Hello,

We supply handling units to builders of assembly and packaging machines, who bolt them into their own cells. They keep asking for a light six-axis collaborative robot arm that works beside operators. We would take 500 a year, without the controller, which sits in our own cabinet and gives 48 V DC, 500 W continuous, and a CAN bus.

The arm must carry 7 kg, with the load's centre up to 100 mm off the tool face, at 900 mm reach from the shoulder to the last wrist axis. Every joint should do 180°/s. We need ±360° on all joints except the elbow, where ±140° is enough. Nothing may hang outside the arm, because cables snag in a cell. It runs two shifts a day.

Two people fit it by hand, so 25 kg is the limit. The foot has to stand within a 200 mm square, not counting the plugs at its side. Our benches have four M8 threads on a 162 mm circle and two 6 mm dowels on the same circle. The tool face is ISO 9409-1-50-4-M6. Our grippers need 24 V, 1 A, through one M12 and two M8 sockets, four pins each. Fitters want a hand-guiding button at the tool.

If power fails, the arm must hold its load and still know its position, without a battery to change. One person must be able to push the dead arm off somebody. ISO 10218-1 applies. The cells see dust and splashes, so IP54 please.

We can pay about EUR 11,000 an arm.

I assume you work as most robot builders do: machining and assembly in house, and outside foundries, forges, moulders, sheet-metal and weld shops, platers, board assemblers, printing bureaus and the usual drive and bearing dealers.

Regards,
Purchasing, handling units

---

**What the shoulder has to hold**

I number the joints J1 (base) to J6 (tool). Both links are 380 mm, and the wrist adds 140, so J2 to J6 is 900 mm. The tool face reaches 760 + √(140² + 147.5²) = 963 mm from J2. There 7 kg gives 7 × 9.81 × 0.96 = 66 N m, and I estimate 67 N m for the arm's own weight: 133 in all. With the load's centre 100 mm off the tool face it is 139. An upper arm of 420 would add (7 + 10) × 9.81 × 0.04 = 6.7 N m, with an estimated 10 kg of arm beyond it. That makes 146, 4% over what J2 can hold all the time. The shoulder therefore sets the size, and weight beyond it costs payload.

**Decisions**

1. **Six T-shaped modules, joined side by side.** Each holds a whole joint, with one link on its output and the other on its branch. A fork would have to straddle a module about 156 mm long and would cover its service end. The cost is that one bearing carries each link from one side, so I choose reducers with a built-in crossed roller bearing. The forearm runs 146 mm beside the upper arm, which leaves 68 mm between the tubes and lets the elbow fold to ±160°.

2. **Catalogue strain wave reducers, hollow, 100:1.** With the output on the circular spline the ratio is 101.
   - J1 and J2 take size 25: 140 N m average, 204 peak. Size 32 would bear the longer upper arm too, but it is 142 mm across and needs a housing of about 150 instead of 120. That weight would sit in the shoulder.
   - J3 needs 71 N m. Size 17 allows 51 and size 20 only 64, so J3 also takes size 25.
   - J4 and J5 take size 17, J6 size 14.

3. **Frameless 48 V motors round the hollow shaft.** Rated joint torque is at most motor × 101 × 0.7, or the reducer's average limit if that is lower. At 180°/s a motor turns at 30 × 101 = 3030 rpm. Windings for 3000 would miss that, so J1 to J3 are wound for 3200.

| | Holds at worst, N m | Rated / peak, N m | Brake at joint, N m |
|---|---|---|---|
| J1 | no gravity load | 140 / 200 | 202 |
| J2 | 139 | 140 / 200 | 202 |
| J3 | 71 | 85 / 200 | 121 |
| J4 | 22 | 29 / 70 | 45 |
| J5 | 18 | 29 / 70 | 45 |
| J6 | 7, if the load is 100 mm off its axis | 14 / 35 | 30 |

4. **Brakes on the motor shafts.** There 2 N m holds 2 × 101 = 202 N m at J2; a brake on the output would need all of that itself. With gear friction J2 gives way at 202 / 0.7 = 289 N m, below the reducer's momentary 369. The brake therefore slips before a push on the dead arm can harm the gear.

5. **Drawn tubes for the long links.** They are 92 × 2.5 and 64 × 1.5 mm. Cast links would need long cores and thicker walls. The upper tube sees 200 N m / 13,600 mm³ = 15 MPa at its bored end. At J3's peak the forearm tube sees up to 200 N m / 3,650 mm³ = 55 MPa; its fatigue life at the pin holes is still to be worked out. A 1.5 mm wall can't hold an M4 thread, so each end of a tube is bonded and pinned on a turned flange 7.5 mm thick.

6. **Radial screws at every coupling.** A bolted outer flange would stand out beyond the housing. Here a spigot enters a socket with 0.02 mm of play, and radial M4 screws hold it under an elastic band or collar. At 139 N m the most loaded of sixteen takes 4 × 139 / (16 × 0.092) = 378 N. The forearm's eight take up to 4 × 200 / (8 × 0.064) = 1,560 N each at J3's peak; an M4 of class 10.9 shears at about 5,000. A dowel in a blind slot lets each joint seat at one angle only.

7. **One power pair and one bus through all joints.** Drives in the cabinet would send 18 motor phase cores through J1, before any encoder lead. With a drive in each module, three cores 5.2 mm across pass through bores of 15 and 10 mm. 500 W is 10.4 A at 48 V, so 1.5 mm² cores sit behind one 15 A fuse. Each section through a joint is gripped at only two places, with a loose turn between, to take up to ±360°.

8. **Two absolute encoder rings at the board end.** One sits on the motor shaft. The other sits on a thin tube that brings the output's angle back through the shaft, so one reader serves both. The drive stores which turn the joint is in, and the brake keeps it there unless the dead arm is pushed.

9. **The drive board under a slanted cap.** The seam clears the branch on one side and drops low on the other, so plugs are easy to reach. Wound for 3200 rpm, J1 and J2 draw 15 × 3200 / 3000 = 16 A at 140 N m, and their drives are laid out for that. A power stage then loses 5.5 × (16 / 15)² = 6.3 W. An aluminium bridge leads that to the motor's rear carrier at an estimated 3 K/W, so it runs about 19 K warmer than the carrier. The wrist's motor plugs carry only 15 A, so on the boards of J1 to J3 the motor's leads go into a spring terminal for 24 A.

10. **A foot with scalloped bolt pockets.** They let the M8 bolts on the 162 circle fit a foot 180 across.

11. **The price.** It decides for gravity die castings. A large housing milled from solid would start as 140 × 120 × 151 mm, nearly 7 kg of aluminium, mostly chips. It also decides for catalogue reducers, two drive board designs for six joints, and no joint torque sensors.

**How it is made at 500 arms a year**

- Housings, elbow, base: A356, gravity die cast, bearing, coupling and base cover seats milled, painted. Cored corners are rounded.
- Output flanges: 7075, turned, milled, and hard anodised because the lip seal runs on them.
- Adapter plates, rear carriers, bridges, tube ends, tool body and plate: 6061, turned; milled or tapped where needed.
- Motor shafts: 42CrMo4, turned, hardened, ground.
- Cable tubes: 6061, turned from drawn tube.
- Link tubes: 6063, ends bored and drilled, anodised.
- Caps: PC-ABS, moulded with draft. Bands, collars and blue rings: TPE, moulded.
- Cap gaskets: die-cut foam. Base cover: laser-cut stainless sheet.
- Boards: FR4; two layers in the base, four at the tool, six for the drives.
- Bought: reducers, motors, brakes, encoders, bearings, seals, connectors, fasteners.

**Order of assembly**

1. Build each module on the bench: stator, rear carrier, shaft with rotor, brake, adapter plate, reducer, output flange, encoders, bridge, board.
2. Put J1 on the open base, and the cover's O-ring in its groove. Plug in the leads with the cover held 100 mm off, then close it and bolt the foot down through the scallops.
3. Add J2, upper tube, J3, elbow, forearm tube, J4, J5 and J6, feeding the harness through each time.
4. Fit the tool body, plug in with the plate held 45 mm off, and screw the plate on.
5. Plug in each drive board, fit its grommet, and close gasket, cap and ring.

For service the ring lifts out and three screws free the cap. A module comes off once its leads are unplugged and untied, and its bands or collars and radial screws are out.

**Check against the brief**

- Reach 900 mm: met, 900.
- 7 kg, 100 mm off the face: not shown yet. At full stretch J2 bears 139 of its 140 N m. That rests on estimated weights, so J2's torque must be measured at full stretch; if it exceeds 140, the arm beyond J2 must get lighter.
- 180°/s: to be tested. J1 to J3 need 3030 rpm and are wound for 3200.
- Ranges: missed at J2 on a bench, where the upper arm, 380 long on an axis 203 high, can't pass straight down. A column wouldn't help, because the elbow passes under the foot and would strike it. Would less do there? The other joints turn ±360° and the elbow ±160°, though not in every pose of the rest. These are software limits; there are no hard stops. ISO 10218-1 then wants the limits safety-rated, which the drives have yet to prove.
- No outside cables: met. J5's harness twists 360° / 0.29 m = 1240°/m, above what jacketed cables are rated for, so it needs a life test, and a longer loop if it fails.
- Two shifts: to be tested. Turning at 2000 rpm under 140 N m all the time, J2's reducer would have (87/140)³, a quarter, of its rated life. Of the usual 10,000 hours that leaves 2,400, or 150 days of 16 hours, so the real cycle's average torque must be worked out.
- 25 kg: met by estimate, about 22; to be weighed.
- Foot in 200 mm: met, 180. Bench: the four bolt holes on the 162 circle are met; the two 6 mm dowel holes lie midway between them, and the buyer must say if the bench's do. Tool face: met, four M6 on a 50 circle, spigot 63.
- 48 V, 500 W: not shown. Lifting the full load at full stretch and 180°/s takes J2 139 × 3.14 / 0.7 = 624 W. Either the cabinet gives 25 A for two seconds, which must be asked, or such lifts must slow down. The average is to be tested over a full cycle.
- CAN bus: wired to every drive. Its lead also carries a RUN line for the stop; can the cabinet supply that?
- Gripper sockets and button: met, one M12 and two M8 with four pins each, and one button. The 24 V, 1 A supply, made on the tool board: to be tested.
- Holding without power: met; every brake exceeds its joint's load.
- Position without a battery: missed. The rings give the angle within a turn; which turn it is must be saved as the power fails, and is lost if the dead arm is pushed more than half a turn. Each encoder reader needs a turn counter that works unpowered, such as a Wiegand sensor. Its wire and magnets have no place yet: in the wrist less than 3 mm is free between the motor's ring and the heads of the reader's screws.
- Pushing the dead arm: missed. It takes 289 / 0.76 = 380 N at the wrist for J2 and 173 / 0.38 = 455 N for J3, before the arm's weight helps or hinders: a hard push, and there is no hand release. With the upper arm upright and the forearm level, raising the full load takes (173 + 71) / 0.38 = 642 N at J3, so J1 to J3 need a release that eases the brake gradually and doesn't drop the arm.
- ISO 10218-1: to be tested. There are no joint torque sensors to feel contact. The drives must stop on contact, felt through motor current and the twist between both encoder rings; if forces exceed ISO/TS 15066, the arm must run slower beside operators, and if it still presses too hard, J1 to J3 need torque sensors.
- IP54: to be tested. The bench alone wouldn't keep splashes from the base cover, so an O-ring in a groove of the foot seals it. Round the O-ring the cover lies on bare metal, and so it earths the foot.
- EUR 11,000: not costed; decision 11 serves it, but quotes must confirm it.

The model that follows doesn't have the turn counters and the brakes' hand release yet, and the arm can't be made for sale without them.

design.py (build123d, millimetres) builds the pieces and their assembly, and ends with product, the parts list, where each made piece names the folder of its shop programs. Its other words: bodies: what moves as one, the first standing still; joins: how the copies of a body hold; joints: a tree, each at 0 in the pose drawn; couples: gears, screws, belts and cables; cables: drawn only; order: each copy with the way it comes from, and how far; show: about six seconds of the product at work; stands: false if it is held, hung or bolted down; mounted: what a wall, door or bench holds; part_of: the larger machine; carries: the load of its use; yearly: how many are made in a year; spec: the ratings, loads, sizes and flows of such a product; drives: what moves each axis; tools: tool points with their payload. Part 1 of 3:

FILE: design.py
"""Six-axis modular arm with an offset hollow wrist: 900 mm class, 7 kg, six joint modules in three outer sizes."""
from collections import defaultdict
from functools import cache
from math import acos, cos, radians, sin, tan

from build123d import *


class Sizes:
    """A named set of sizes."""

    def __init__(self, **sizes):
        self.__dict__.update(sizes)


UPPER_ARM, FOREARM = 380, 380
BASE_TURN, J1_TURN, J2_LEAN, J3_BEND, J4_TURN, J5_TURN, J6_TURN = 35, 130, 30, 84.5, 28.5, -88, -131

# Fits, on the diameter
EASY, SLIP, CLOSE, BOND, TIGHT, CAM_PRESS, PRESS = 0.15, 0.04, 0.02, 0.05, 0.02, 0.03, 0.05
LEAD = 0.5  # lead-in chamfer
FOOT_BREAK, HOLE_BREAK = 0.5, 0.3  # chamfers where a hand meets a cut edge: round the foot, and at the tool plate's holes
TAP_DRILL = {3: 2.5, 4: 3.3, 6: 5}
CLEAR = {3: 3.4, 4: 4.5, 8: 9}
COUNTERBORE = {3: 6, 4: 8}
# All screws, standoffs, nuts and threaded fittings go in with medium threadlocker; those that bear on a cap have a dry locking patch.

# Coupling between modules: a spigot in a socket, radial M4 screws under an elastic band
SEAM = 1
BAND_W, BAND_T = 13, 1.5
BEAD_W, BEAD_DEPTH = 1.2, 0.6  # the groove that bands and collars snap into
SOCKET_DEPTH, LEDGE_W, LEDGE_T = 15, 7.5, 4
# Tightening draws the socket's rim onto the spigot, which has only CLOSE of play. The heads' cones end 0.75 over the spigot, so even without that grip the screws (10.9) hardly bend:
# 400 N and 50 MPa each at 145 N m on the wide coupling, 430 N at 55 N m on the narrow one
SCREW_Z, SINK_OVER, SCREW_SINK, COUNTERSINK, COUPLING_SCREW = BAND_W / 2, 3.5, 0.52, 10, 12
SEAL_CORNER = 2.1  # the spigot's chamfer squeezes an O-ring into the socket's corner by 18%
# A dowel is pressed to the floor of a blind hole in the spigot, DOWEL_IN from its rim, and enters a blind radial slot in the socket's floor.
# A module that is offered askew stands DOWEL_PROUD off its seat and takes no screw until it is turned home
DOWEL_D, DOWEL_L, DOWEL_IN, DOWEL_PROUD, DOWEL_FLOAT = 3, 6, 4.5, 2, 0.5
DOWEL_SLOT_W, DOWEL_SLOT_DEPTH = DOWEL_D + SLIP, DOWEL_PROUD + DOWEL_FLOAT
# wall: the tube's; pocket: middle diameter, width and depth of the ring that lightens an output flange
WIDE = Sizes(name="Upper", d=92, screws=16, wall=2.5, pocket=(53, 10, 15))
NARROW = Sizes(name="Forearm", d=64, screws=8, wall=1.5, pocket=(27, 8, 7))
TUBE_Z, END_LAP, END_WALL, PLUG_WALL, TUBE_SKIM = 1, 16, 7.5, 2, 0.6  # a tube's end flange is the spigot; the tube is bored, bonded and pinned on its plug
TUBE_PIN_D, TUBE_PIN_L, TUBE_PIN_Z, TUBE_PIN_ANGLES = 3, 4, 5.5, (45, 135, 225, 315)  # under the collar
COLLAR_CONE, COLLAR_WALL, COLLAR_GRIP = 7, 1.6, 2

# Housings and caps
BLEND, BRANCH_STEP, CORE_FILLET = 12, 0.5, 3
BOSS_D, RIB_DROP = 9, 3
NOTCH_D, NOTCH_DEPTH, NOTCH_H, BAND_NOTCH_D = 3, 1, 2, 4  # zero marks on both sides of the seam
BAND_MARKS = {"J1": 265, "J2": 90, "J3": 0, "J4": 0, "J5": 90, "J6": 310}  # each band's notch, in degrees from its socket's slot
GASKET_GAP, GASKET_T = 1.3, 2
CAP_WALL, CAP_TOP, CAP_TAPER, TRIM_T, TRIM_FLANK, TRIM_GRIP = 2, 2.8, 0.6, 1.2, 0.1, 0.2
CAP_BOSS_D, CAP_WELL_D, CAP_FLOOR, TRIM_PLUG_D, TRIM_PLUG_L = 9, 6.4, 2.5, 6.8, 4.5
CAP_FILLET = 1.2  # inside, where the top meets the wall and the bosses
RIB_FILLET, RIB_SUNK, RIB_DRAFT = 0.6, 0.05, 0.5  # at the ribs' roots; small, so that no sink shows outside
CAP_RIBS, CAP_RIB_T, CAP_RIB_W, CAP_TAB, CAP_PLAY = 18, 1.2, 3, 3.5, 0.8  # the ribs' ends centre the cap in the housing and take a knock

# Inside every module, along its axis from the housing's output face
SPLINE_Z, PILOT = 4, 2
FLANGE_SCREW_Z, NOSE_GAP = -7, 0.6
LIP_Z, LIP_W = 0.5, 5
BRIM_T, ADAPTER_T, ADAPTER_DISH, SHAFT_SEAL_W, RACE_PILOT = 3, 5, 3, 4, 4
ORING_CORD, GROOVE_W, GROOVE_DEPTH = 1.5, 2, 1.15
GENERATOR_Z, GENERATOR_TOP, WAVE_H = 5, 15, 1.6
CARRIER_SPIGOT, LEAD_SLOT = 2, 10
RATIO = 101
CARRIER_ANGLES, POST_ANGLES, PILLAR_ANGLES = (30, 150, 210, 330), (60, 180, 300), (45, 135, 225, 315)
BRAKE_ANGLE, READER_ANGLE, WINDOW_ANGLES = 105, 255, (100, 155, 205)
# Above the rear carrier
BEARING_PROUD = 1.5  # the rear bearing's outer ring centres the brake, whose body holds it down
BRAKE_T, BRAKE_SEAT, BRAKE_SCREW, BRAKE_HUB_TOP, DISC_Z, DISC_T, DISC_AIR, FLATS_Z = 14.5, 7, 12, 12.5, 10.5, 1.9, 0.1, 2.5
FLATS_PLAY = 0.2  # across the shaft's flats, in the brake's hub; the bore centres the hub, and the flats only drive it
RING_HUB, RING_WEB, RING_DISC, RING_TRACK, RING_AIR, SENSOR_T, RING_GAP, SET_SCREW, SET_SCREW_L = 4.5, 1, 2, 4, 0.5, 1, 0.5, 2.5, 4
RING_LIP, KEY_W, KEY_DEPTH = 1, 3, 2  # the output ring's lip sits on the cable tube's end, and its key in a notch there
PILLAR, PILLAR_AF, BRIDGE_T, BRIDGE_LIP, BRIDGE_SINK, BRIDGE_BOSS_D, PAD_T = 25, 8, 4, 0.8, 2.5, 7, 3.5
READER_W, READER_HOLES, READER_PLUG_H = 18, 11, 3
BOARD_T, PLATE_T, STUD = 1.6, 2, 6
BOARD_Z = PILLAR + BRIDGE_T + PAD_T
LINER_WALL, LINER_PRESS, LINER_FLARE = 0.5, 0.09, 2.5

# The harness: two power cores and the bus's four thin ones, which lie together as a third
WIRE_D, SIGNAL_D, CORE_D, BEND = 1, 1.6, 2.4, 3.2  # cable diameters, and bend radius in diameters
LANE_R = CORE_D / 2 / cos(radians(30))  # the three cores touch each other
GROMMET_HOLE, GROMMET_D, GROMMET_FLANGE = 12, 16, 2
GROMMET_BORE = 4.8  # as moulded; the harness, 5.2 over its three cores, stretches it
STANDOFF_AF, TIE_POST, TIE_DOWN, TIE_TURN = 5.5, 15, 3, 30  # the harness is tied to a standoff, TIE_DOWN under its top
TIE_W, TIE_T, TIE_HEAD = 2.5, 1, (5, 3.6, 4.7)
TIE_REACH = (STANDOFF_AF + CORE_D + LANE_R) / 2  # from the standoff's axis to the harness's
LOOP_BACK, LOOP_DROP, TUBE_SAG = 11.5, (6, 20), 10  # a loose turn lies LOOP_BACK behind each branch's socket; the harness swings out to it between these depths under the tie

# Plugs in their board sockets: width along the row of pins, depth, height, pins, pitch
XT30 = Sizes(name="Power plug", bought="XT30 plug in its board socket, 2 pins, 15 A, 30 A peak", w=10.2, d=5.2, h=16, pins=2, pitch=5, finish="yellow plastic", grams=2.5)
MR30 = Sizes(name="Motor plug", bought="MR30 plug in its board socket, 3 pins, 15 A, 30 A peak", w=11.7, d=5.5, h=16, pins=3, pitch=3.5, finish="yellow plastic", grams=3)
GH2 = Sizes(name="Two-pin plug", bought="JST GH plug in its board socket, 2 pins, 1 A", w=5.8, d=4.2, h=4.4, pins=2, pitch=1.25, finish="white plastic", grams=0.2)
GH4 = Sizes(name="Four-pin plug", bought="JST GH plug in its board socket, 4 pins, 1 A", w=8.3, d=4.2, h=4.4, pins=4, pitch=1.25, finish="white plastic", grams=0.3)
# Only the bus has five pins, so its leads fit no encoder's or tool port's socket, nor theirs the bus's
GH5 = Sizes(name="Five-pin plug", bought="JST GH plug in its board socket, 5 pins, 1 A", w=9.5, d=4.2, h=4.4, pins=5, pitch=1.25, finish="white plastic", grams=0.35)
# J1 and J2 draw 16 A, more than an MR30 plug bears, so the arm's drive boards clamp the motor's leads
MOTOR_CLAMP = Sizes(name="Motor terminal", bought="push-in terminal block for circuit boards, 3 poles, pitch 5, leads from above, 24 A", w=16, d=12, h=15, pins=3, pitch=5, finish="black plastic", grams=5)
PLUGS = (XT30, MR30, MOTOR_CLAMP, GH2, GH4, GH5)

# Sealed ball bearings; race: over the inner ring. Those on the motor shafts have C3 clearance, as their rings are pressed
B6805, B6803 = Sizes(name="6805", bore=25, d=37, w=7, race=28.8), Sizes(name="6803", bore=17, d=26, w=5, race=19.9)
B6705, B6703 = Sizes(name="6705", bore=25, d=32, w=4, race=27.6), Sizes(name="6703", bore=17, d=23, w=4, race=19.4)

# Shaft, encoders and board; J1 to J3 share one set, J4 to J6 the other. The cam seats keep within the largest bores of the wave generators: 28 in size 25, 17 in size 14
ARM = Sizes(name="Arm", bearing=B6805, tube_bearing=B6705, nose=24, nose_seal_d=32, shaft_bore=21, flats=23.4, cam_seat=27, seal_land=30, seal_d=40,
            tube_d=19, tube_bore=16, tube_seat=18, web_t=10, carrier_t=6.5, carrier_screw=12, post_r=43.5, groove_d=23.9, circlip_t=1.2, circlip_b=3, circlip_lug=4.4, ring_d=53,
            board_d=96, notch_x=38.5, rise_x=42, tie_at=(43.7, 8.5), side_r=50, tube_plugs=(-24, 9), branch_plugs=(20, 14), motor_x=29, motor_plug=MOTOR_CLAMP, side_plug_r=38, pad=(14, 38, 46), window=(30, 20))
WRIST = Sizes(name="Wrist", bearing=B6803, tube_bearing=B6703, nose=16, nose_seal_d=22, shaft_bore=14, flats=16, cam_seat=17, seal_land=20, seal_d=28,
              tube_d=13, tube_bore=11, tube_seat=12.5, web_t=6, carrier_t=4, carrier_screw=10, post_r=30.5, groove_d=16.2, circlip_t=1, circlip_b=2.3, circlip_lug=3.8, ring_d=40,
              board_d=70, notch_x=28, rise_x=30, tie_at=(31.3, 7), side_r=36.8, tube_plugs=(-21, 7), branch_plugs=(13, 11), motor_x=20.5, motor_plug=MR30, side_plug_r=26, pad=(6, 27, 34), window=(22, 14))

# Spring-applied disc brakes, set and run in by their maker. At the joint they hold 202, 121, 45 and 30 N m: more than the 139, 71, 22 and 7 N m of the full load
# 100 mm off the tool face, and less than the reducers' peak. With the gear's own friction (0.7) they give way at 289, 173, 65 and 43 N m, under the reducers' momentary torque;
# but pushing the dead arm away takes 380 N at the wrist for J2 and 460 N for J3, before its own weight helps or hinders: too hard for one person, so J1 to J3 still need a hand release
BRAKE_76 = Sizes(d=76, pcd=71, disc_d=63, torque=2, watts=9, grams=(255, 30))
BRAKE_62 = Sizes(d=62, pcd=57, disc_d=49, torque=1.2, watts=9, grams=(155, 22))
BRAKE_48 = Sizes(d=48, pcd=43, disc_d=35, torque=0.45, watts=6, grams=(90, 10))
BRAKE_48_SOFT = Sizes(**vars(BRAKE_48) | dict(torque=0.3))

# Frameless motors, and the carrier that closes their barrel
MOTOR_85 = Sizes(d=85, gap_d=63, rotor_bore=51, winding=5.5, rim=2.2, lead_d=2, boss_r=46.5, carrier_d=100)
MOTOR_70 = Sizes(d=70, gap_d=51, rotor_bore=40, winding=5, rim=2, lead_d=1.8, boss_r=40.5, carrier_d=95)
MOTOR_50 = Sizes(d=50, gap_d=35, rotor_bore=26, winding=4, rim=1.6, lead_d=1.4, boss_r=30.5, carrier_d=69)


def module(*like, **sizes):
    """One joint module, with the heights that follow from its stack; it takes what it doesn't name from the module that it is like."""
    m = Sizes(**(vars(like[0]) if like else {}) | sizes)
    m.race_z = SPLINE_Z + m.spline_t
    m.adapter_z = m.race_z + m.race_t + BRIM_T
    m.pilot_z = m.adapter_z - BRIM_T - RACE_PILOT
    m.web_z = m.adapter_z + ADAPTER_T
    m.stack_z = m.web_z + m.air + m.motor.winding
    m.stack_top = m.stack_z + m.stack
    m.carrier_z = m.stack_top + m.motor.winding + 1 + CARRIER_SPIGOT
    m.deck = m.carrier_z + m.drive.carrier_t
    m.board_top = m.deck + BOARD_Z + BOARD_T
    m.boss_z = m.board_top + m.cap_post
    return m


# shell, gearset, seal: the module whose covers, reducer and lip seal it shares
# Outside: d, branch axis over the output face, socket face from the axis; the cap's seam, crease and top as (height over the branch axis, slope)
# From "wall" on: high-torque hat-type reducer, motor, screw lengths; size 25's screws have 10 mm of thread, for 5 kN each and 460 N m of grip
# gear: the reducer's N m for its rated life at 2000 rpm, for good (its greatest average torque over a cycle), at peak, and for a moment in an emergency stop.
# A joint's rated torque is the lesser of that second figure and motor x 101 x 0.7: 140 of 170, 85 of 88, 29 of 30 and 14 of 18 N m.
# Load diagram: 7 kg with its centre up to 100 mm off the tool face (J5 18 of 29 N m), out to full stretch (J2 139 of 140 N m; 133 with the load's centre at the tool face).
LARGE = module(name="Large", shell="Large", gearset="Large", seal="Large", d=120, axis_z=89, branch=80, coupling=WIDE, rim=(36, 24), crease=(57, 9), top=(67, 3), top_d=108, trim=(78, 103), collar=20,
               wall=4, drive=ARM, size=25, reducer_d=110, mouth_d=112, relief_d=111, race_d=92, race_pcd=102, race_t=21, spline_d=85, spline_pcd=77, spline_t=10, teeth_d=63.5,
               gear=(87, 140, 204, 369), reducer_grams=(430, 130, 690, 150), screw=4, race_screw=40, race_angles=range(15, 360, 30), cap_post=20, loop_r=30, brake=BRAKE_76,
               motor=MOTOR_85, stack=23, air=1.5, rating="2.4 N m, wound for 3200 rpm, 19.2 A", motor_grams=(291, 170, 191), rated=140, peak=200, speed=180)
MIDDLE = module(LARGE, name="Middle", shell="Middle", d=116, axis_z=80, branch=76, rim=(37, 24), crease=(56, 9), top=(66, 3), top_d=104, trim=(75, 99), wall=3,
                cap_post=15, loop_r=22, brake=BRAKE_62,
                motor=MOTOR_70, stack=18, air=1, rating="1.25 N m, wound for 3200 rpm, 10.1 A", motor_grams=(161, 110, 112), rated=85)
SMALL = module(name="Small", shell="Small", gearset="Small", seal="Small", d=86, axis_z=73, branch=66, coupling=NARROW, rim=(33, 32), crease=(53, 12), top=(63, 7.5), top_d=74, trim=(52, 70), collar=16,
               wall=3, drive=WRIST, size=17, reducer_d=80, mouth_d=82, relief_d=81, race_d=66, race_pcd=74, race_t=17, spline_d=60, spline_pcd=54, spline_t=6.5, teeth_d=43.2,
               gear=(31, 51, 70, 143), reducer_grams=(195, 70, 290, 45), screw=3, race_screw=30, race_angles=range(15, 360, 30), cap_post=20, loop_r=26, brake=BRAKE_48,
               motor=MOTOR_50, stack=14, air=2.5, rating="0.42 N m, 3800 rpm, 4.4 A", motor_grams=(69, 43, 49), rated=29, peak=70, speed=200)
LIGHT = module(SMALL, name="Light", gearset="Light", size=14, reducer_d=70, race_d=56, race_pcd=64, race_t=14.5, spline_d=50, spline_pcd=44, spline_t=6, teeth_d=35.6,
               gear=(10, 14, 36, 70), reducer_grams=(145, 55, 185, 25), race_angles=range(0, 360, 45), cap_post=30, brake=BRAKE_48_SOFT,
               stack=8, air=1.5, rating="0.25 N m, 3800 rpm, 2.9 A", motor_grams=(40, 43, 33), rated=14, peak=35)

# Base
BASE_H, FOOT_D, SKIRT_H, CONE_TOP, BASE_WALL = 113, 180, 9, 80, 5
BOLT_PCD, BOLT_SEAT, BOLT_L, WASHER_T, POCKET_D, SPOT_D, SPOT_DEPTH, BASE_DOWEL_D, BASE_DOWEL_DEPTH = 162, 8, 20, 1.6, 20, 18, 1.2, 6, 7
BOSS_X, BOSS_W, BOSS_H, BOSS_R = 89, 70, 77, 5
PORT_Y, PORT_X, POWER_PORT, BUS_PORT = -16, 87, Sizes(z=24, thread=20, pitch=1.5, face=27, nut=23), Sizes(z=60, thread=16, pitch=1.5, face=22, nut=16)
FOOT_RING_D, FOOT_RING_H, COVER_D, COVER_Z, COVER_PCD = 119, 13, 140, 4.5, 131
COVER_ORING_D = 123.5  # middle of the cover's O-ring, inside the screws; round it the cover lies on bare metal and earths the foot
BASE_BOARD, BASE_BOARD_HOLES, BASE_POST, EARTH_AT = (64, 60), (56, 52), 10, (38, -16)
END_TIE_POST = 20  # on the base board and the tool board it takes the place of one screw
BASE_PLUGS = {"J1": (XT30, 25, -13), "J2": (XT30, -25, -13), "J3": (GH5, 25, 10), "J4": (GH5, -25, 10)}

# Elbow: the forearm's axis lies ELBOW_DROP behind the J3 socket, and its socket ELBOW_REACH from J3
ELBOW_DROP, ELBOW_REACH, ELBOW_WALL, ELBOW_FULL = 65, 87, 3, 2.45

# Tool flange, from its socket's face; tool face to ISO 9409-1-50-4-M6
TOOL_D, TOOL_BODY_L, TOOL_RIM_T, TOOL_BEVEL = 89, 58, 9, 4
ISO_SPIGOT_D, ISO_SPIGOT_H, ISO_RECESS_D, ISO_RECESS_DEPTH, ISO_PCD, ISO_THREAD, ISO_PIN_D, ISO_PIN_DEPTH = 63, 6.5, 31.5, 6, 50, 8, 6, 7
TOOL_BORE, TOOL_PCD, TOOL_SCREWS, TOOL_REGISTER, TOOL_POCKET_D, TOOL_POCKET, TOOL_HOLE = 74, 81, 8, 6, 68, 3, 12
# An O-ring in the plate's register, squeezed by 23%, seals the unbroken bore inside the screws and the dowel; the bore's mouth has a 20 degree lead-in for it
TOOL_ORING_BORE, TOOL_GROOVE_Z, TOOL_LEAD_L, TOOL_LEAD_ANGLE = 71, 2.5, 1.5, 20
# Undercuts lighten the wall beyond the screws' holes, where no fitting sits: the angles between which the cutter runs
SCALLOP_ARCS, SCALLOP_W, SCALLOP_WALL, SCALLOP_START = ((38, 58), (122, 235), (305, 322)), 32, 2.5, 12.5
TOOL_PLUG_HEAD, TOOL_PLUG_SINK, TOOL_PLUG_L, TOOL_PLUG_PITCH = 17, 2, 5, 1
TOOL_BOARD_D, TOOL_POST, TOOL_POST_R, TOOL_TIE_TURN = 58, 6, 22, -20
FITTING_R = 43
BUTTON = Sizes(angle=0, z=-35, thread=16, pitch=1, face=21, inside=19)
M12_PORT = Sizes(angle=-90, z=-34, thread=12, pitch=1, face=16, inside=12)
M8_PORTS = [Sizes(angle=90, z=z, thread=8, pitch=0.75, face=12, inside=10) for z in (-31.5, -46.5)]
TOOL_PLUGS = {"J1": (XT30, -13, 4), "J2": (GH5, -13, -7), "J3": (GH2, 0, -10.5), "J4": (GH4, 0, -18), "J5": (GH4, 0, 12), "J6": (GH4, 0, 21)}

UP = (Align.CENTER, Align.CENTER, Align.MIN)
DOWN = (Align.CENTER, Align.CENTER, Align.MAX)
AROUND = 400  # clear of every piece


# ---------------------------------------------------------------- sketches and hole patterns

def outline(corners):
    """(radius, z) points of a turned profile from (diameter, z) corners; a third number chamfers that corner."""
    points = [Vector(d / 2, z) for d, z, *_ in corners]
    out = []
    for k, (here, corner) in enumerate(zip(points, corners)):
        sides = (points[k - 1], points[(k + 1) % len(points)])
        out += [here + (side - here).normalized() * corner[2] for side in sides] if len(corner) > 2 else [here]
    return [(round(p.X, 4), round(p.Y, 4)) for p in out]


def turned(corners):
    """Half section of a turned shape, for revolving about Z."""
    return Plane.XZ * Face(Wire.make_polygon(outline(corners)))


def rounded(corners):
    """Half section of a cast shape; a third number is that corner's radius."""
    face = Face(Wire.make_polygon([(d / 2, z) for d, z, *_ in corners]))
    for d, z, *radius in corners:
        if radius:
            face = face.fillet_2d(radius[0], [face.vertices().sort_by_distance((d / 2, z, 0))[0]])
    return Plane.XZ * face


def sloped(z, slope):
    """A plane across the axis at z that rises toward +x."""
    return Plane((0, 0, z), x_dir=(cos(radians(slope)), 0, sin(radians(slope))), z_dir=(-sin(radians(slope)), 0, cos(radians(slope))))


def oval(d, z, slope):
    """Where a sloped plane cuts a cylinder."""
    return Face(Wire([Edge.make_ellipse(d / 2 / cos(radians(slope)), d / 2, sloped(z, slope))]))


def ring_of(r, angles, z=0):
    return [Pos(r * cos(radians(a)), r * sin(radians(a)), z) for a in angles]


def between(count):
    """Even angles, half a step off +x."""
    return [(k + 0.5) * 360 / count for k in range(count)]


def radial(coupling, r, z=-SCREW_Z):
    """Places of a coupling's screws, their z pointing outward."""
    return [Rot(0, 0, k * 360 / coupling.screws) * Pos(r, 0, z) * Rot(0, 90, 0) for k in range(coupling.screws)]


def dowel_r(coupling):
    return coupling.d / 2 - DOWEL_IN


def dowel_place(coupling, z=-SOCKET_DEPTH):
    return Pos(dowel_r(coupling), 0, z)


def blind_thread(d, depth):
    """A tapped hole below each current place, drilled three pitches deeper."""
    Cylinder(d / 2, depth, align=DOWN, mode=Mode.SUBTRACT)
    Cylinder(TAP_DRILL[d] / 2, depth + 3 * (d - TAP_DRILL[d]), align=DOWN, mode=Mode.SUBTRACT)


def socket_bore(coupling, stock=0):
    """Corners of a socket from its mouth down to the back of its ledge; the socket's face is z = 0."""
    d, floor = coupling.d - 2 * stock, stock - SOCKET_DEPTH
    wall = [(d, stock + 1), (d, floor, stock)] if stock else [(d + 2 * LEAD, 1), (d + 2 * LEAD, 0), (d, -LEAD), (d, floor)]
    opening = coupling.d - 2 * LEDGE_W
    return [*wall, (opening, floor), (opening, -SOCKET_DEPTH - LEDGE_T)]


def band_seat(d, stock=0):
    """What is taken off round a socket: the band's seat, and all beyond the face."""
    seat = d - 2 * BAND_T
    return turned([(0, stock), (seat, stock), (seat, -BAND_W), (d + 30, -BAND_W), (d + 30, d), (0, d)])


def socket_holes(frame, coupling, d):
    """The countersunk screw holes, the dowel's slot and the bead's groove of a socket."""
    root, top = d - 2 * BAND_T - 2 * BEAD_DEPTH, BEAD_W - BAND_W
    revolve(frame * turned([(root, -BAND_W), (d, -BAND_W), (d, top), (root, top)]), frame.z_axis, mode=Mode.SUBTRACT)
    with Locations([frame * place for place in radial(coupling, coupling.d / 2 + SINK_OVER)]):
        CounterSinkHole(CLEAR[4] / 2, COUNTERSINK / 2, (d - coupling.d) / 2 - SINK_OVER + BAND_T, 90)
    dowel_slot(frame * dowel_place(coupling), LEDGE_W - DOWEL_IN)


def dowel_hole(place):
    """A blind hole above place, reamed tight."""
    with Locations(place):
        Cylinder((DOWEL_D - TIGHT) / 2, DOWEL_L - DOWEL_PROUD, align=UP, mode=Mode.SUBTRACT)


def dowel_slot(place, inward):
    """A blind slot below place. It runs along the radius, so that only its flanks meet the dowel."""
    with BuildSketch(Plane(place)) as slot:
        with Locations(((DOWEL_FLOAT - inward) / 2, 0)):
            SlotCenterToCenter(DOWEL_FLOAT + inward, DOWEL_SLOT_W)
    extrude(slot.sketch, -DOWEL_SLOT_DEPTH, mode=Mode.SUBTRACT)


# ---------------------------------------------------------------- castings

def branch_socket(m):
    return Location(Plane((m.branch, 0, m.axis_z), x_dir=(0, 0, 1), z_dir=(1, 0, 0)))


def rim_plane(m, lift=0):
    """The housing's rim, half the gasket's gap below the seam."""
    return sloped(m.axis_z + m.rim[0], m.rim[1]).offset(lift - GASKET_GAP / 2)


def shoulder_bore(motor):
    """The stator's shoulder, which also centres the rear carrier."""
    return motor.d - motor.rim


def barrel_bore(m, stock=0):
    """Corners of the seats for lip seal, reducer, stator and carrier, from the output face."""
    stator, shoulder = m.motor.d + BOND, shoulder_bore(m.motor)
    if stock:
        relief, wide, narrow = (d - 2 * stock for d in (m.relief_d, m.reducer_d, shoulder))
        return [(relief, -stock - 1), (relief, m.pilot_z - 5), (wide, m.pilot_z - stock), (wide, m.web_z - stock, stock), (narrow, m.web_z - stock), (narrow, m.carrier_z + stock)]
    return [(m.mouth_d + 2 * LEAD, -1), (m.mouth_d + 2 * LEAD, 0), (m.mouth_d, LEAD), (m.mouth_d, LIP_Z + LIP_W), (m.relief_d, LIP_Z + LIP_W), (m.relief_d, m.pilot_z),
            (m.reducer_d, m.pilot_z, 0.4), (m.reducer_d, m.web_z), (stator, m.web_z, LEAD), (stator, m.stack_top), (shoulder, m.stack_top), (shoulder, m.carrier_z)]


@cache
def housing_skin(m, stock=0):
    """Barrel and branch, blended, with the slanted rim for the cap."""
    with BuildPart() as skin:
        with Locations(Pos(0, 0, -stock) * Rot(0, 0, 180)):
            Cylinder(m.d / 2, m.axis_z + m.d, align=UP)
        with BuildSketch(Plane((0, 0, m.axis_z), x_dir=(0, 0, 1), z_dir=(1, 0, 0))):
            Circle(m.d / 2 - BRANCH_STEP)
        extrude(amount=m.d)
        fillet(skin.edges().filter_by(GeomType.BSPLINE), BLEND)
        revolve(branch_socket(m) * band_seat(m.d, stock), Axis((0, 0, m.axis_z), (1, 0, 0)), mode=Mode.SUBTRACT)
        split(bisect_by=rim_plane(m, stock), keep=Keep.BOTTOM)
    return skin.part


@cache
def housing_room(m, stock=0):
    """The cored inside: the seats, the motor's barrel on its web, and the cable way into the branch"""
    floor, barrel_d, inside = m.web_z + m.drive.web_t, m.motor.d + 2 * m.wall + 1, m.d - 2 * m.wall
    deck, top, behind = m.carrier_z + stock, m.axis_z + m.d / 2 + 40, -SOCKET_DEPTH - LEDGE_T
    bore = socket_bore(m.coupling, stock)
    with BuildPart() as way:
        section = rounded([(0, stock + 1), *bore, (inside - 2, behind - 3, CORE_FILLET), (inside - 2, -m.branch), (0, -m.branch)])
        revolve(branch_socket(m) * section, Axis((0, 0, m.axis_z), (1, 0, 0)))
        with Locations((0, 0, floor + 1)):
            Box(2 * (m.branch - SOCKET_DEPTH - 2), AROUND, AROUND, align=DOWN, mode=Mode.SUBTRACT)
        Cylinder(barrel_d / 2 + CORE_FILLET + 0.5, AROUND, mode=Mode.SUBTRACT)
    with BuildPart() as room:
        revolve(rounded([(barrel_d, deck), (barrel_d, floor, CORE_FILLET), (inside, floor, CORE_FILLET), (inside, top), (0, top), (0, deck)]), Axis.Z)
        add(way.part)
        with BuildSketch(Plane.XY.offset(m.web_z)):
            with Locations(ring_of(m.motor.boss_r, CARRIER_ANGLES)):
                Circle(BOSS_D / 2)
        extrude(amount=deck - m.web_z, mode=Mode.SUBTRACT)
        with BuildSketch(Plane.XY.offset(m.web_z)):  # ribs tie the far bosses to the wall
            for angle in CARRIER_ANGLES[1:3]:
                with PolarLocations(m.motor.boss_r, 1, angle):
                    Rectangle(m.d / 2, m.wall + 1, align=(Align.MIN, Align.CENTER))
        extrude(amount=m.carrier_z - RIB_DROP - m.web_z, mode=Mode.SUBTRACT)
        seats = barrel_bore(m, stock)
        revolve(turned([(0, seats[0][1]), *seats, (0, deck)]), Axis.Z)
    return room.part


def zero_mark(m):
    return (m.d + NOTCH_D) / 2 - NOTCH_DEPTH, 0


def make_housing(m):
    with BuildPart() as housing:
        add(housing_skin(m))
        add(housing_room(m), mode=Mode.SUBTRACT)
        with Locations(ring_of(m.race_pcd / 2, m.race_angles, m.web_z)):
            Cylinder(m.screw / 2, m.drive.web_t + CORE_FILLET, align=UP, mode=Mode.SUBTRACT)
        with Locations(ring_of(m.motor.boss_r, CARRIER_ANGLES, m.carrier_z)):
            blind_thread(3, 7)
        socket_holes(branch_socket(m), m.coupling, m.d)
        with Locations(zero_mark(m)):
            Cylinder(NOTCH_D / 2, NOTCH_H, align=UP, mode=Mode.SUBTRACT)
    return housing.part


ELBOW_IN = Rot(0, 0, 180)
ELBOW_OUT = Location(Plane((ELBOW_REACH, 0, -ELBOW_DROP), x_dir=(0, 0, -1), z_dir=(1, 0, 0)))


def elbow_sections(wall):
    """Round sections that fan about the inner corner of the bend, from J3's size down to the forearm's."""
    corner = Vector(ELBOW_REACH - BAND_W, 0, -BAND_W)
    sections = []
    for angle in range(0, 91, 15):
        along, down = (abs(v) ** (2 / ELBOW_FULL) for v in (cos(radians(angle)), sin(radians(angle))))
        inner, outer = (corner - Vector((corner.X + side * MIDDLE.d / 2) * along, 0, (ELBOW_DROP - BAND_W + side * SMALL.d / 2) * down) for side in (-1, 1))
        across = inner - outer
        sections.append(Face(Wire.make_circle(across.length / 2 - wall, Plane((inner + outer) / 2, x_dir=across, z_dir=across.cross(Vector(0, 1, 0))))))
    return sections


@cache
def elbow_skin(stock=0):
    with BuildPart() as skin:
        loft(elbow_sections(0))
        for frame, m in ((ELBOW_IN, MIDDLE), (ELBOW_OUT, SMALL)):
            with Locations(frame * Pos(0, 0, -BAND_W)):
                Cylinder(m.d / 2 - BAND_T, BAND_W + stock, align=UP)
    return skin.part


@cache
def elbow_room(stock=0):
    """The cored inside"""
    sockets = ((ELBOW_IN, WIDE), (ELBOW_OUT, NARROW))
    with BuildPart() as room:
        loft(elbow_sections(ELBOW_WALL))
        for frame, coupling in sockets:
            with Locations(frame * Pos(0, 0, -SOCKET_DEPTH - LEDGE_T)):
                Cylinder(coupling.d, BAND_W, align=UP, mode=Mode.SUBTRACT)
        for frame, coupling in sockets:
            bore = socket_bore(coupling, stock)
            revolve(frame * turned([(0, stock + 1), *bore, (0, bore[-1][1])]), frame.z_axis)
    return room.part


def make_elbow():
    with BuildPart() as elbow:
        add(elbow_skin())
        add(elbow_room(), mode=Mode.SUBTRACT)
        socket_holes(ELBOW_IN, WIDE, MIDDLE.d)
        socket_holes(ELBOW_OUT, NARROW, SMALL.d)
    return elbow.part


BASE_SOCKET = Pos(0, 0, BASE_H)
BOLT_ANGLES, BASE_DOWEL_ANGLES = between(4), (90, 270)
COVER_ANGLES = [30 + 60 * k for k in range(6)]


def base_port(port):
    return Pos(PORT_X, PORT_Y, port.z) * Rot(0, 90, 0)


def bolt_pocket(width):
    """Plan of a scallop round the bolt on +x, open to the outside."""
    with BuildSketch() as plan:
        with Locations((BOLT_PCD / 2 + POCKET_D / 2, 0)):
            SlotCenterToCenter(POCKET_D, width)
    return plan.face()


@cache
def base_skin(stock=0):
    """Flared foot with its connector boss."""
    seat = LARGE.d - 2 * BAND_T + 1.3 * stock
    with BuildPart() as skin:
        revolve(Rot(0, 0, 180) * rounded([(0, -stock), (FOOT_D, -stock), (FOOT_D - 0.6, SKIRT_H, 4), (LARGE.d + 0.6, CONE_TOP, 20), (LARGE.d - 0.2, BASE_H - BAND_W),
                                          (seat, BASE_H - BAND_W), (seat - 0.25 * stock, BASE_H + stock), (0, BASE_H + stock)]), Axis.Z)
        with BuildPart() as boss:
            with BuildSketch(Plane.XY.offset(-stock)):
                RectangleRounded(BOSS_X, BOSS_W, BOSS_R, align=(Align.MIN, Align.CENTER))
            extrude(amount=BOSS_H + stock, taper=1)
            fillet(boss.edges().group_by(Axis.Z)[-1], 3)
        for angle in BOLT_ANGLES:
            extrude(Pos(0, 0, BOLT_SEAT + SPOT_DEPTH) * Rot(0, 0, angle) * bolt_pocket(POCKET_D - 1), BASE_H, (0, 0, 1), taper=-1, mode=Mode.SUBTRACT)
    return skin.part


@cache
def base_room(stock=0):
    """The cored inside, over a foot ring that takes the cover"""
    bore = [(d, z + BASE_H, *radius) for d, z, *radius in socket_bore(WIDE, stock)]
    slope = (FOOT_D - LARGE.d) / (CONE_TOP - SKIRT_H)
    cone = lambda z: FOOT_D - slope * (z - SKIRT_H) - 2.2 * BASE_WALL
    recess = [(FOOT_RING_D, -stock - 1)] if stock else [(FOOT_RING_D, COVER_Z + PLATE_T), (COVER_D + 1, COVER_Z + PLATE_T), (COVER_D + 1, -1)]
    with BuildPart() as room:
        revolve(Rot(0, 0, 180) * rounded([(0, bore[0][1]), *bore, (cone(CONE_TOP), CONE_TOP + 3, CORE_FILLET), (cone(FOOT_RING_H), FOOT_RING_H, CORE_FILLET),
                                          (FOOT_RING_D, FOOT_RING_H), *recess, (0, recess[-1][1])]), Axis.Z)
        with BuildPart():
            with Locations((BOSS_X / 4, 0, FOOT_RING_H - 1)):
                Box(0.75 * BOSS_X - BASE_WALL - 3.5, BOSS_W - 2 * BASE_WALL - 2, BOSS_H - BASE_WALL - FOOT_RING_H + 1, align=(Align.MIN, Align.CENTER, Align.MIN))
            fillet(edges(), CORE_FILLET)
        for angle in BOLT_ANGLES:
            extrude(Pos(0, 0, FOOT_RING_H - 1) * Rot(0, 0, angle) * bolt_pocket(POCKET_D + 2 * BASE_WALL), BASE_H, (0, 0, 1), mode=Mode.SUBTRACT)
    return room.part


def make_base():
    with BuildPart() as base:
        add(base_skin())
        chamfer(base.faces().sort_by(Axis.Z)[0].edges(), FOOT_BREAK)
        add(base_room(), mode=Mode.SUBTRACT)
        revolve(oring_groove(COVER_ORING_D, COVER_Z + PLATE_T, 1), Axis.Z, mode=Mode.SUBTRACT)
        with Locations(ring_of(BOLT_PCD / 2, BOLT_ANGLES, BOLT_SEAT)):
            Cylinder(CLEAR[8] / 2, BOLT_SEAT, align=DOWN, mode=Mode.SUBTRACT)
            Cylinder(SPOT_D / 2, 2 * SPOT_DEPTH, align=UP, mode=Mode.SUBTRACT)
        with Locations(ring_of(BOLT_PCD / 2, BASE_DOWEL_ANGLES)):
            Cylinder(BASE_DOWEL_D / 2, BASE_DOWEL_DEPTH, align=UP, mode=Mode.SUBTRACT)
        with Locations(ring_of(COVER_PCD / 2, COVER_ANGLES)):
            Cylinder(3 / 2, FOOT_RING_H + 1, align=UP, mode=Mode.SUBTRACT)
        for port in (POWER_PORT, BUS_PORT):
            with Locations(base_port(port)):
                Cylinder(port.face / 2, 10, align=UP, mode=Mode.SUBTRACT)
                Cylinder(port.thread / 2, 12, align=DOWN, mode=Mode.SUBTRACT)
        socket_holes(BASE_SOCKET, WIDE, LARGE.d)
    return base.part


# ---------------------------------------------------------------- mouldings and gaskets

def top_plane(m):
    return sloped(m.axis_z + m.top[0], m.top[1])


def rim_oval(m, d, lift):
    return oval(d, m.axis_z + m.rim[0] + (lift + GASKET_GAP / 2) / cos(radians(m.rim[1])), m.rim[1])


def cap_sections(m, wall=0, top_wall=0):
    return [rim_oval(m, m.d - 2 * wall, 0),
            oval(m.d - 2 * wall - 2 * CAP_TAPER, m.axis_z + m.crease[0] - wall / 3, m.crease[1]),
            oval(m.top_d - wall, m.axis_z + m.top[0] - top_wall, m.top[1])]


def trim_section(m, grip=0):
    inner, outer = m.trim[0] - grip, m.trim[1] + grip
    return top_plane(m) * turned([(inner, 0), (inner + 2 * TRIM_FLANK, -TRIM_T), (outer - 2 * TRIM_FLANK, -TRIM_T), (outer, 0)])


def well_mouths(m):
    """Where the cap's screw wells open on its slanted top"""
    return [post * Pos(0, 0, post.position.X * tan(radians(m.top[1]))) for post in ring_of(m.drive.post_r, POST_ANGLES, m.axis_z + m.top[0])]


@cache
def cap_skin(m):
    """The cap's outside, with the groove for the blue ring and the screw wells that the ring covers."""
    with BuildPart() as skin:
        loft(cap_sections(m), ruled=True)
        fillet(skin.faces().sort_by(Axis.Z)[-1].edges(), 1.5)
        revolve(trim_section(m), top_plane(m).location.z_axis, mode=Mode.SUBTRACT)
        for mouth in well_mouths(m):
            depth = mouth.position.Z - m.boss_z - CAP_FLOOR
            with Locations(mouth):
                Cone(CAP_WELL_D / 2 - depth * tan(radians(0.7)), CAP_WELL_D / 2, depth, align=DOWN, mode=Mode.SUBTRACT)
        with Locations(ring_of(m.drive.post_r, POST_ANGLES, m.boss_z + CAP_FLOOR)):
            Cone(CLEAR[3] / 2, CLEAR[3] / 2 + 0.05, CAP_FLOOR, align=DOWN, mode=Mode.SUBTRACT)
    return skin.part


@cache
def cap_room(m):
    """The cap's inside, round its three screw bosses"""
    sections = cap_sections(m, CAP_WALL, CAP_TOP)
    with BuildPart() as bosses:
        extrude(oval(m.d, m.axis_z + m.top[0] - CAP_TOP, m.top[1]), m.d, dir=(0, 0, 1))
        with Locations(ring_of(m.drive.post_r, POST_ANGLES, m.boss_z)):
            Cone(CAP_BOSS_D / 2, CAP_BOSS_D / 2 + 0.45, 25, align=UP)
        fillet([edge for root in bosses.faces().sort_by_distance(sections[-1].center())[0].inner_wires() for edge in root.edges()], CAP_FILLET)
    with BuildPart() as room:
        loft(sections, ruled=True)
        fillet(room.faces().sort_by(Axis.Z)[-1].edges(), CAP_FILLET)
        add(bosses.part, mode=Mode.SUBTRACT)
    return room.part


def cap_spigot(m):
    return m.d - 2 * m.wall - CAP_PLAY


def rib_sections(m, angle):
    """Foot and head of the rib at this angle. Its flanks have draft, and its rounded root follows the wall's lean, just inside the wall"""
    wall, inner = m.d / 2 - CAP_WALL, cap_spigot(m) / 2 - CAP_RIB_W
    rim, crease, top = (section.center().Z + wall * cos(radians(angle)) * tan(radians(slope)) for section, (_, slope) in zip(cap_sections(m, CAP_WALL, CAP_TOP), (m.rim, m.crease, m.top)))
    foot, sections = rim - CAP_TAB - 3, []
    for z in (foot, top + 1):
        root, draft = wall + RIB_SUNK - CAP_TAPER * (z - rim) / (crease - rim), (z - foot) * tan(radians(RIB_DRAFT))
        with BuildSketch() as section:
            with Locations((root, 0)):
                Rectangle(root - inner + draft, CAP_RIB_T + 2 * draft, align=(Align.MAX, Align.CENTER))
                Rectangle(CAP_WALL / 2, 2 * CAP_RIB_W, align=(Align.MIN, Align.CENTER))
            fillet(section.vertices().sort_by_distance((root - CAP_RIB_T, 0, 0))[:2], RIB_FILLET)
        sections.append(Pos(0, 0, z) * Rot(0, 0, angle) * section.face())
    return sections


def make_cap(m):
    spigot = cap_spigot(m)
    with BuildPart() as ribs:
        for angle in between(CAP_RIBS):
            loft(rib_sections(m, angle), ruled=True)
    with BuildPart() as cap:
        add(cap_room(m))
        loft([rim_oval(m, spigot - 2, -CAP_TAB), rim_oval(m, spigot, 1 - CAP_TAB), rim_oval(m, spigot + 0.1, 0)], ruled=True)
        add(ribs.part, mode=Mode.INTERSECT)
        add(cap_skin(m) - cap_room(m))
    return cap.part


def make_trim_ring(m):
    """A soft ring that lifts out; its three plugs hold it and seal the cap's screw wells."""
    with BuildPart() as ring:
        revolve(trim_section(m, TRIM_GRIP), top_plane(m).location.z_axis)
        with Locations([mouth * Pos(0, 0, -TRIM_PLUG_L) for mouth in well_mouths(m)]):
            Cone(TRIM_PLUG_D / 2 - 0.15, TRIM_PLUG_D / 2, TRIM_PLUG_L - TRIM_T / 2, align=UP)
            Cone(TRIM_PLUG_D / 2 - TRIM_T - 0.15, TRIM_PLUG_D / 2 - TRIM_T - 0.3, TRIM_PLUG_L - TRIM_T - 0.3, align=UP, mode=Mode.SUBTRACT)
    return ring.part


def gasket_ovals(m):
    """Half axes of the gasket's outer and inner edge."""
    return [(r / cos(radians(m.rim[1])), r) for r in (m.d / 2 - 0.3, m.d / 2 - m.wall + 0.6)]


def make_gasket(m):
    outer, inner = gasket_ovals(m)
    with BuildPart() as gasket:
        with BuildSketch():
            Ellipse(*outer)
            Ellipse(*inner, mode=Mode.SUBTRACT)
        extrude(amount=GASKET_T)
    return gasket.part


def bead_corners(m):
    """The barb inside a band or collar, with its lead-in"""
    seat, top = m.d - 2 * BAND_T, BEAD_W - BAND_W - 0.1
    tip = seat - 2 * BEAD_DEPTH + 0.2
    return [(seat, top), (tip, top), (tip, top - 0.4), (seat - 0.2, -BAND_W)]


def band_corners(m):
    return [(m.d, -BAND_W), (m.d - 0.3, 0), (m.d - 2 * BAND_T - 0.6, 0), *bead_corners(m)]


def make_band(m):
    with BuildPart() as band:
        revolve(turned(band_corners(m)), Axis.Z)
        with Locations(Pos(0, 0, BAND_NOTCH_D / 2 - NOTCH_DEPTH) * Rot(0, 90, 0)):
            Cylinder(BAND_NOTCH_D / 2, m.d, align=UP, mode=Mode.SUBTRACT)
    return band.part


def collar_corners(m):
    seat, crease, lip = m.d - 2 * BAND_T, m.collar - BAND_W, m.coupling.d - COLLAR_GRIP
    return [(m.d + 0.2, -BAND_W), (m.d - 0.4, crease), (m.coupling.d + 2.8, crease + COLLAR_CONE), (lip - 0.1, crease + COLLAR_CONE),
            (lip, crease + COLLAR_CONE - COLLAR_WALL), (m.coupling.d + 1.8, crease + COLLAR_CONE - COLLAR_WALL), (seat - 0.6, crease - 0.9), *bead_corners(m)]


def make_collar(m):
    with BuildPart() as collar:
        revolve(turned(collar_corners(m)), Axis.Z)
    return collar.part


# ---------------------------------------------------------------- tubes

TUBE_LENGTH = {WIDE: UPPER_ARM - LARGE.branch - MIDDLE.branch - 2 * TUBE_Z, NARROW: FOREARM - ELBOW_REACH - SMALL.branch - 2 * TUBE_Z}


def tube_seat_d(coupling):
    return coupling.d - 2 * coupling.wall + TUBE_SKIM


def tube_pins(coupling, z):
    """Places of the pins through a tube's wall, their z pointing outward."""
    return [Rot(0, 0, angle) * Pos(coupling.d / 2, 0, z) * Rot(0, 90, 0) for angle in TUBE_PIN_ANGLES]


def tube_pin_heights(coupling):
    return TUBE_PIN_Z - TUBE_Z, TUBE_LENGTH[coupling] + TUBE_Z - TUBE_PIN_Z


def tube_corners(coupling):
    d, bore, seat, length, depth = coupling.d, coupling.d - 2 * coupling.wall, tube_seat_d(coupling), TUBE_LENGTH[coupling], END_LAP + 1
    return [(seat, 0, LEAD), (d, 0, 0.3), (d, length, 0.3), (seat, length, LEAD), (seat, length - depth), (bore, length - depth - 0.5), (bore, depth + 0.5), (seat, depth)]


def make_tube(coupling):
    """The outside stays as drawn; only the bored ends fit anything."""
    with BuildPart() as tube:
        revolve(turned(tube_corners(coupling)), Axis.Z)
        for z in tube_pin_heights(coupling):
            with Locations(tube_pins(coupling, z)):
                Hole(TUBE_PIN_D / 2, coupling.wall + 1)
    return tube.part


def tube_end_corners(coupling):
    d, bore, plug, top = coupling.d - CLOSE, coupling.d - 2 * END_WALL, tube_seat_d(coupling) - 2 * BOND, TUBE_Z + END_LAP
    hollow = coupling.d - 2 * (coupling.wall + PLUG_WALL)
    return [(bore, -SOCKET_DEPTH, 1), (d, -SOCKET_DEPTH, SEAL_CORNER), (d, TUBE_Z, 0.3), (plug, TUBE_Z), (plug, top, 1), (hollow, top, LEAD), (hollow, TUBE_Z), (bore, TUBE_Z - 3)]


def make_tube_end(coupling):
    """A tube's end flange: the spigot with the coupling's threads, and the plug that the tube is bonded on. The pins clock it and back up the bond"""
    with BuildPart() as end:
        revolve(turned(tube_end_corners(coupling)), Axis.Z)
        with Locations(radial(coupling, coupling.d / 2)):
            Hole(4 / 2, END_WALL + 1)
        with Locations(tube_pins(coupling, TUBE_PIN_Z)):
            Hole(TUBE_PIN_D / 2, END_WALL)
        dowel_hole(dowel_place(coupling))
    return end.part


# ---------------------------------------------------------------- made pieces of a joint

FLANGE_Z = -SEAM - SOCKET_DEPTH
FLANGE_THREAD = 10.2


def front_bearing_z(drive):
    return SPLINE_Z - drive.bearing.w


def nose_z(drive):
    """The motor shaft's front end, and the floor of the seal that runs on it."""
    return front_bearing_z(drive) - WAVE_H - SHAFT_SEAL_W


def flange_groove_d(m):
    return int(2 * (m.spline_pcd - CLEAR[m.screw] - 5)) / 2 + ORING_CORD


def flange_corners(m):
    """The front bearing floats in its seat, on the wave spring; the seal under it closes the grease room toward the hollow shaft."""
    drive, d, top = m.drive, m.coupling.d - CLOSE, SPLINE_Z + PILOT
    seat, ledge, seal, floor = drive.bearing.d + CLOSE, front_bearing_z(drive) - WAVE_H, drive.nose_seal_d, nose_z(drive)
    return [(drive.tube_seat, FLANGE_Z, LEAD), (d, FLANGE_Z, SEAL_CORNER), (d, top, LEAD), (m.spline_d, top, 0.3), (m.spline_d, SPLINE_Z), (seat, SPLINE_Z, LEAD),
            (seat, ledge), (seal, ledge, 0.3), (seal, floor), (seal - 4, floor), (seal - 4, floor - NOSE_GAP), (drive.tube_seat, floor - NOSE_GAP, 0.2)]


def oring_groove(d, z, way):
    return turned([(d - GROOVE_W, z), (d + GROOVE_W, z), (d + GROOVE_W, z + way * GROOVE_DEPTH), (d - GROOVE_W, z + way * GROOVE_DEPTH)])


def make_output_flange(m):
    pocket, width, depth = m.coupling.pocket
    with BuildPart() as flange:
        revolve(turned(flange_corners(m)), Axis.Z)
        revolve(oring_groove(flange_groove_d(m), SPLINE_Z, -1), Axis.Z, mode=Mode.SUBTRACT)
        with Locations(ring_of(m.spline_pcd / 2, between(m.coupling.screws), FLANGE_SCREW_Z)):
            Cylinder(CLEAR[m.screw] / 2, SPLINE_Z - FLANGE_SCREW_Z, align=UP, mode=Mode.SUBTRACT)
            Cylinder(COUNTERBORE[m.screw] / 2, FLANGE_SCREW_Z - FLANGE_Z, align=DOWN, mode=Mode.SUBTRACT)
        with Locations(radial(m.coupling, m.coupling.d / 2, -SEAM - SCREW_Z)):
            blind_thread(4, FLANGE_THREAD)
        dowel_hole(dowel_place(m.coupling, FLANGE_Z))
        add(sleeve(pocket - width, pocket + width, depth, FLANGE_Z), mode=Mode.SUBTRACT)
    return flange.part


def adapter_groove_d(m):
    return int(m.race_pcd - CLEAR[m.screw] - 8) + ORING_CORD


def adapter_corners(m):
    seal, d, dish = m.drive.seal_d, m.reducer_d - EASY, int(adapter_groove_d(m)) - 5
    floor, seat = ADAPTER_T - ADAPTER_DISH, SHAFT_SEAL_W - ADAPTER_DISH
    return [(seal, -ADAPTER_DISH, LEAD), (seal + 4, -ADAPTER_DISH, 0.3), (seal + 4, 0), (d, 0, 0.3), (d, ADAPTER_T, LEAD), (dish, ADAPTER_T, 0.3), (dish, floor), (seal - 4, floor), (seal - 4, seat), (seal, seat)]

def make_adapter_plate(m):
    """Backs the flexspline's brim and keeps the grease from the motor; its middle is dished, to save weight."""
    with BuildPart() as plate:
        revolve(turned(adapter_corners(m)), Axis.Z)
        revolve(oring_groove(adapter_groove_d(m), 0, 1), Axis.Z, mode=Mode.SUBTRACT)
        with Locations(ring_of(m.race_pcd / 2, m.race_angles)):
            Hole(CLEAR[m.screw] / 2)
    return plate.part


# Heights over the rear carrier. Both encoder rings are pushed home on the end of their shafts, so turned lengths give RING_GAP and RING_AIR, within 0.2, and nothing is set by hand
READER_Z = PILLAR - BOARD_T
RING_TOP = READER_Z - SENSOR_T - RING_GAP
WEB_TOP = RING_TOP - RING_DISC - RING_AIR
SHAFT_TOP = WEB_TOP - RING_WEB
TUBE_BEARING_Z = PILLAR + BRIDGE_LIP
MOTOR_SET_Z = (SHAFT_TOP + WEB_TOP - RING_HUB) / 2


def rear_bearing_z(m):
    return m.deck + BEARING_PROUD - m.drive.bearing.w


def circlip_slot(drive):
    return drive.circlip_t + 0.1


def shaft_shoulder(drive):
    return drive.bearing.bore + 2.5


def shaft_flats(drive):
    return drive.flats - FLATS_PLAY


def shaft_corners(m):
    drive, rotor_z, rear, top = m.drive, m.stack_z - 2, rear_bearing_z(m), m.deck + SHAFT_TOP
    journal, cam, rotor, collar, end = drive.bearing.bore + TIGHT / 2, drive.cam_seat + CAM_PRESS, m.motor.rotor_bore - 0.03, m.motor.rotor_bore + 3, drive.bearing.bore - SLIP
    front, lead_in = front_bearing_z(drive) - LEAD, (cam, SPLINE_Z, 0.3) if drive.cam_seat > drive.bearing.bore else (cam, SPLINE_Z + LEAD)
    return [(drive.shaft_bore, nose_z(drive), 0.3), (drive.nose, nose_z(drive), 0.3), (drive.nose, front), (journal, front, 0.3), (journal, SPLINE_Z), lead_in,
            (cam, GENERATOR_TOP), (drive.seal_land, GENERATOR_TOP, 0.4), (drive.seal_land, rotor_z - 2.5), (collar, rotor_z - 2.5, 0.3), (collar, rotor_z), (rotor, rotor_z),
            (rotor, m.stack_top + 2, LEAD), (shaft_shoulder(drive), m.stack_top + 2), (shaft_shoulder(drive), rear), (journal, rear), (journal, rear + drive.bearing.w),
            (end, rear + drive.bearing.w + 0.5), (end, top, 0.3), (drive.shaft_bore, top, 0.3)]


def make_motor_shaft(m):
    """Carries wave generator, rotor, brake disc and the motor's encoder ring. The rear bearing takes the wave generator's thrust both ways:
    its inner ring is shut in between the shoulder and the brake's hub under the circlip, its outer ring between the carrier's lip and the brake's body."""
    drive = m.drive
    with BuildPart() as shaft:
        revolve(turned(shaft_corners(m)), Axis.Z)
        add(sleeve(drive.groove_d, drive.bearing.bore + 1, circlip_slot(drive), m.deck + BRAKE_HUB_TOP + drive.circlip_t - circlip_slot(drive)), mode=Mode.SUBTRACT)
        with Locations([Rot(0, 0, a) * Pos(shaft_flats(drive) / 2, 0, m.deck + FLATS_Z) for a in (0, 180)]):
            Box(5, drive.bearing.bore, SHAFT_TOP, align=(Align.MIN, Align.CENTER, Align.MIN), mode=Mode.SUBTRACT)
    return shaft.part


def ring_seat_z(drive):
    return TUBE_BEARING_Z + drive.tube_bearing.w - RING_LIP


def cable_tube_top(m):
    return m.deck + ring_seat_z(m.drive)


def cable_tube_corners(m):
    d, seat, bore = m.drive.tube_d, m.drive.tube_seat, m.drive.tube_bore
    floor, ring_z, top = nose_z(m.drive) - NOSE_GAP, m.deck + SHAFT_TOP, cable_tube_top(m)
    return [(bore, FLANGE_Z, 0.2), (seat + PRESS, FLANGE_Z, 0.3), (seat + PRESS, floor), (d, floor), (d, ring_z), (seat - BOND, ring_z), (seat - BOND, top, 0.2), (bore, top)]


def make_cable_tube(m):
    """Shields the wires from the motor shaft and brings the output's angle to the second encoder. It is pressed through the flange onto a flat anvil, so it ends flush."""
    with BuildPart() as tube:
        revolve(turned(cable_tube_corners(m)), Axis.Z)
        with Locations((0, 0, cable_tube_top(m))):
            Box(m.drive.tube_d, KEY_W, KEY_DEPTH, align=(Align.MIN, Align.CENTER, Align.MAX), mode=Mode.SUBTRACT)
    return tube.part


def lead_r(motor):
    """Where the phase leads leave the windings."""
    return (motor.d / 2 - motor.rim + motor.gap_d / 2 + 1.3) / 2


def lead_slot_x(m):
    return m.motor.gap_d / 2 + 0.5


def carrier_corners(m):
    bearing, d, top = m.drive.bearing, m.motor.carrier_d, m.drive.carrier_t
    seat, spigot, floor = bearing.d - TIGHT / 2, shoulder_bore(m.motor) - SLIP, rear_bearing_z(m) - m.carrier_z
    return [(bearing.d - 4, -CARRIER_SPIGOT, 0.3), (spigot, -CARRIER_SPIGOT, LEAD), (spigot, 0), (d, 0, 0.3), (d, top, LEAD), (seat, top, LEAD), (seat, floor), (bearing.d - 4, floor)]


def make_rear_carrier(m):
    with BuildPart() as carrier:
        revolve(turned(carrier_corners(m)), Axis.Z)
        with Locations(ring_of(m.motor.boss_r, CARRIER_ANGLES)):
            Hole(CLEAR[3] / 2)
        with Locations(*ring_of(m.drive.post_r, PILLAR_ANGLES), *ring_of(m.brake.pcd / 2, POST_ANGLES)):
            Hole(3 / 2)
        with BuildSketch():  # way out for the phase leads
            with Locations((lead_slot_x(m), 0)):
                RectangleRounded(m.motor.carrier_d, LEAD_SLOT, 2.5, align=(Align.MIN, Align.CENTER))
        extrude(amount=m.drive.carrier_t, both=True, mode=Mode.SUBTRACT)
    return carrier.part


BRIDGE_NOTCH_W, BOARD_NOTCH_W, BOARD_NOTCH_Y, BOARD_HOLE, PIN_HOLE = 8, 25, 2.5, 3.2, {XT30: 1.8, MR30: 1.9, MOTOR_CLAMP: 1.3}


def reader_holes(drive, z=0):
    """Places of the encoder reader's two screws, seen from the reader."""
    return [Pos(drive.post_r - 5, side * READER_HOLES / 2, z) for side in (-1, 1)]


def bridge_corners(drive):
    d, seat = drive.board_d - 1, drive.tube_bearing.d
    return [(seat - 2, 0, 0.2), (d, 0, 0.3), (d, BRIDGE_T), (seat - TIGHT, BRIDGE_T, 0.3), (seat - TIGHT, BRIDGE_LIP), (seat - 2, BRIDGE_LIP)]


def make_bridge(drive):
    """Stands on four thick pillars. It holds the output encoder's bearing and the reader true to each other, and leads the power stage's heat to the rear carrier."""
    with BuildPart() as bridge:
        revolve(turned(bridge_corners(drive)), Axis.Z)
        with Locations(ring_of(drive.post_r, POST_ANGLES, BRIDGE_T)):
            Cylinder(BRIDGE_BOSS_D / 2, PAD_T, align=UP)
        with Locations(*ring_of(drive.post_r, POST_ANGLES), drive.tie_at, *(Rot(0, 0, READER_ANGLE) * place for place in reader_holes(drive))):
            Hole(3 / 2)
        with Locations(ring_of(drive.post_r, PILLAR_ANGLES, BRIDGE_T)):
            CounterBoreHole(CLEAR[3] / 2, COUNTERBORE[3] / 2, BRIDGE_SINK)
        with Locations(ring_of(drive.window[0], WINDOW_ANGLES)):  # to save weight
            Hole(drive.window[1] / 2)
        with BuildSketch():  # way for the phase leads
            with Locations((drive.notch_x, 0)):
                RectangleRounded(drive.board_d, BRIDGE_NOTCH_W, 2.5, align=(Align.MIN, Align.CENTER))
        extrude(amount=BRIDGE_T, mode=Mode.SUBTRACT)
    return bridge.part


def pin_holes(plugs):
    """Holes for the sockets with thick pins."""
    for plug, place in plugs.values():
        if plug in PIN_HOLE:
            with Locations(place), GridLocations(0, plug.pitch, 1, plug.pins):
                Hole(PIN_HOLE[plug] / 2)


def drive_plugs(drive):
    """Reference, plug and place on a drive board; the row of pins lies along the place's y."""
    (tx, ty), (bx, by), side = drive.tube_plugs, drive.branch_plugs, drive.side_plug_r
    return {"J1": (XT30, Pos(tx, ty)), "J2": (GH5, Pos(tx, -ty)), "J3": (XT30, Pos(bx, by)), "J4": (GH5, Pos(bx, -by)), "J5": (drive.motor_plug, Pos(drive.motor_x, 0)),
            "J6": (GH2, Rot(0, 0, BRAKE_ANGLE) * Pos(side, 0)), "J7": (GH4, Rot(0, 0, READER_ANGLE) * Pos(side, 5)), "J8": (GH4, Rot(0, 0, READER_ANGLE) * Pos(side, -5))}


def make_drive_board(drive):
    with BuildPart() as board:
        with BuildSketch():
            Circle(drive.board_d / 2)
            Circle(GROMMET_HOLE / 2, mode=Mode.SUBTRACT)
            with Locations((drive.notch_x, BOARD_NOTCH_Y)):  # way for the phase leads, the harness and its tie post
                RectangleRounded(drive.board_d, BOARD_NOTCH_W, 2, align=(Align.MIN, Align.CENTER), mode=Mode.SUBTRACT)
            with Locations(ring_of(drive.post_r, POST_ANGLES)):
                Circle(BOARD_HOLE / 2, mode=Mode.SUBTRACT)
        extrude(amount=BOARD_T)
        pin_holes(drive_plugs(drive))
    return board.part


# ---------------------------------------------------------------- base cover and tool flange

BASE_POSTS = [Pos(sx * BASE_BOARD_HOLES[0] / 2, sy * BASE_BOARD_HOLES[1] / 2) for sx in (-1, 1) for sy in (-1, 1)]
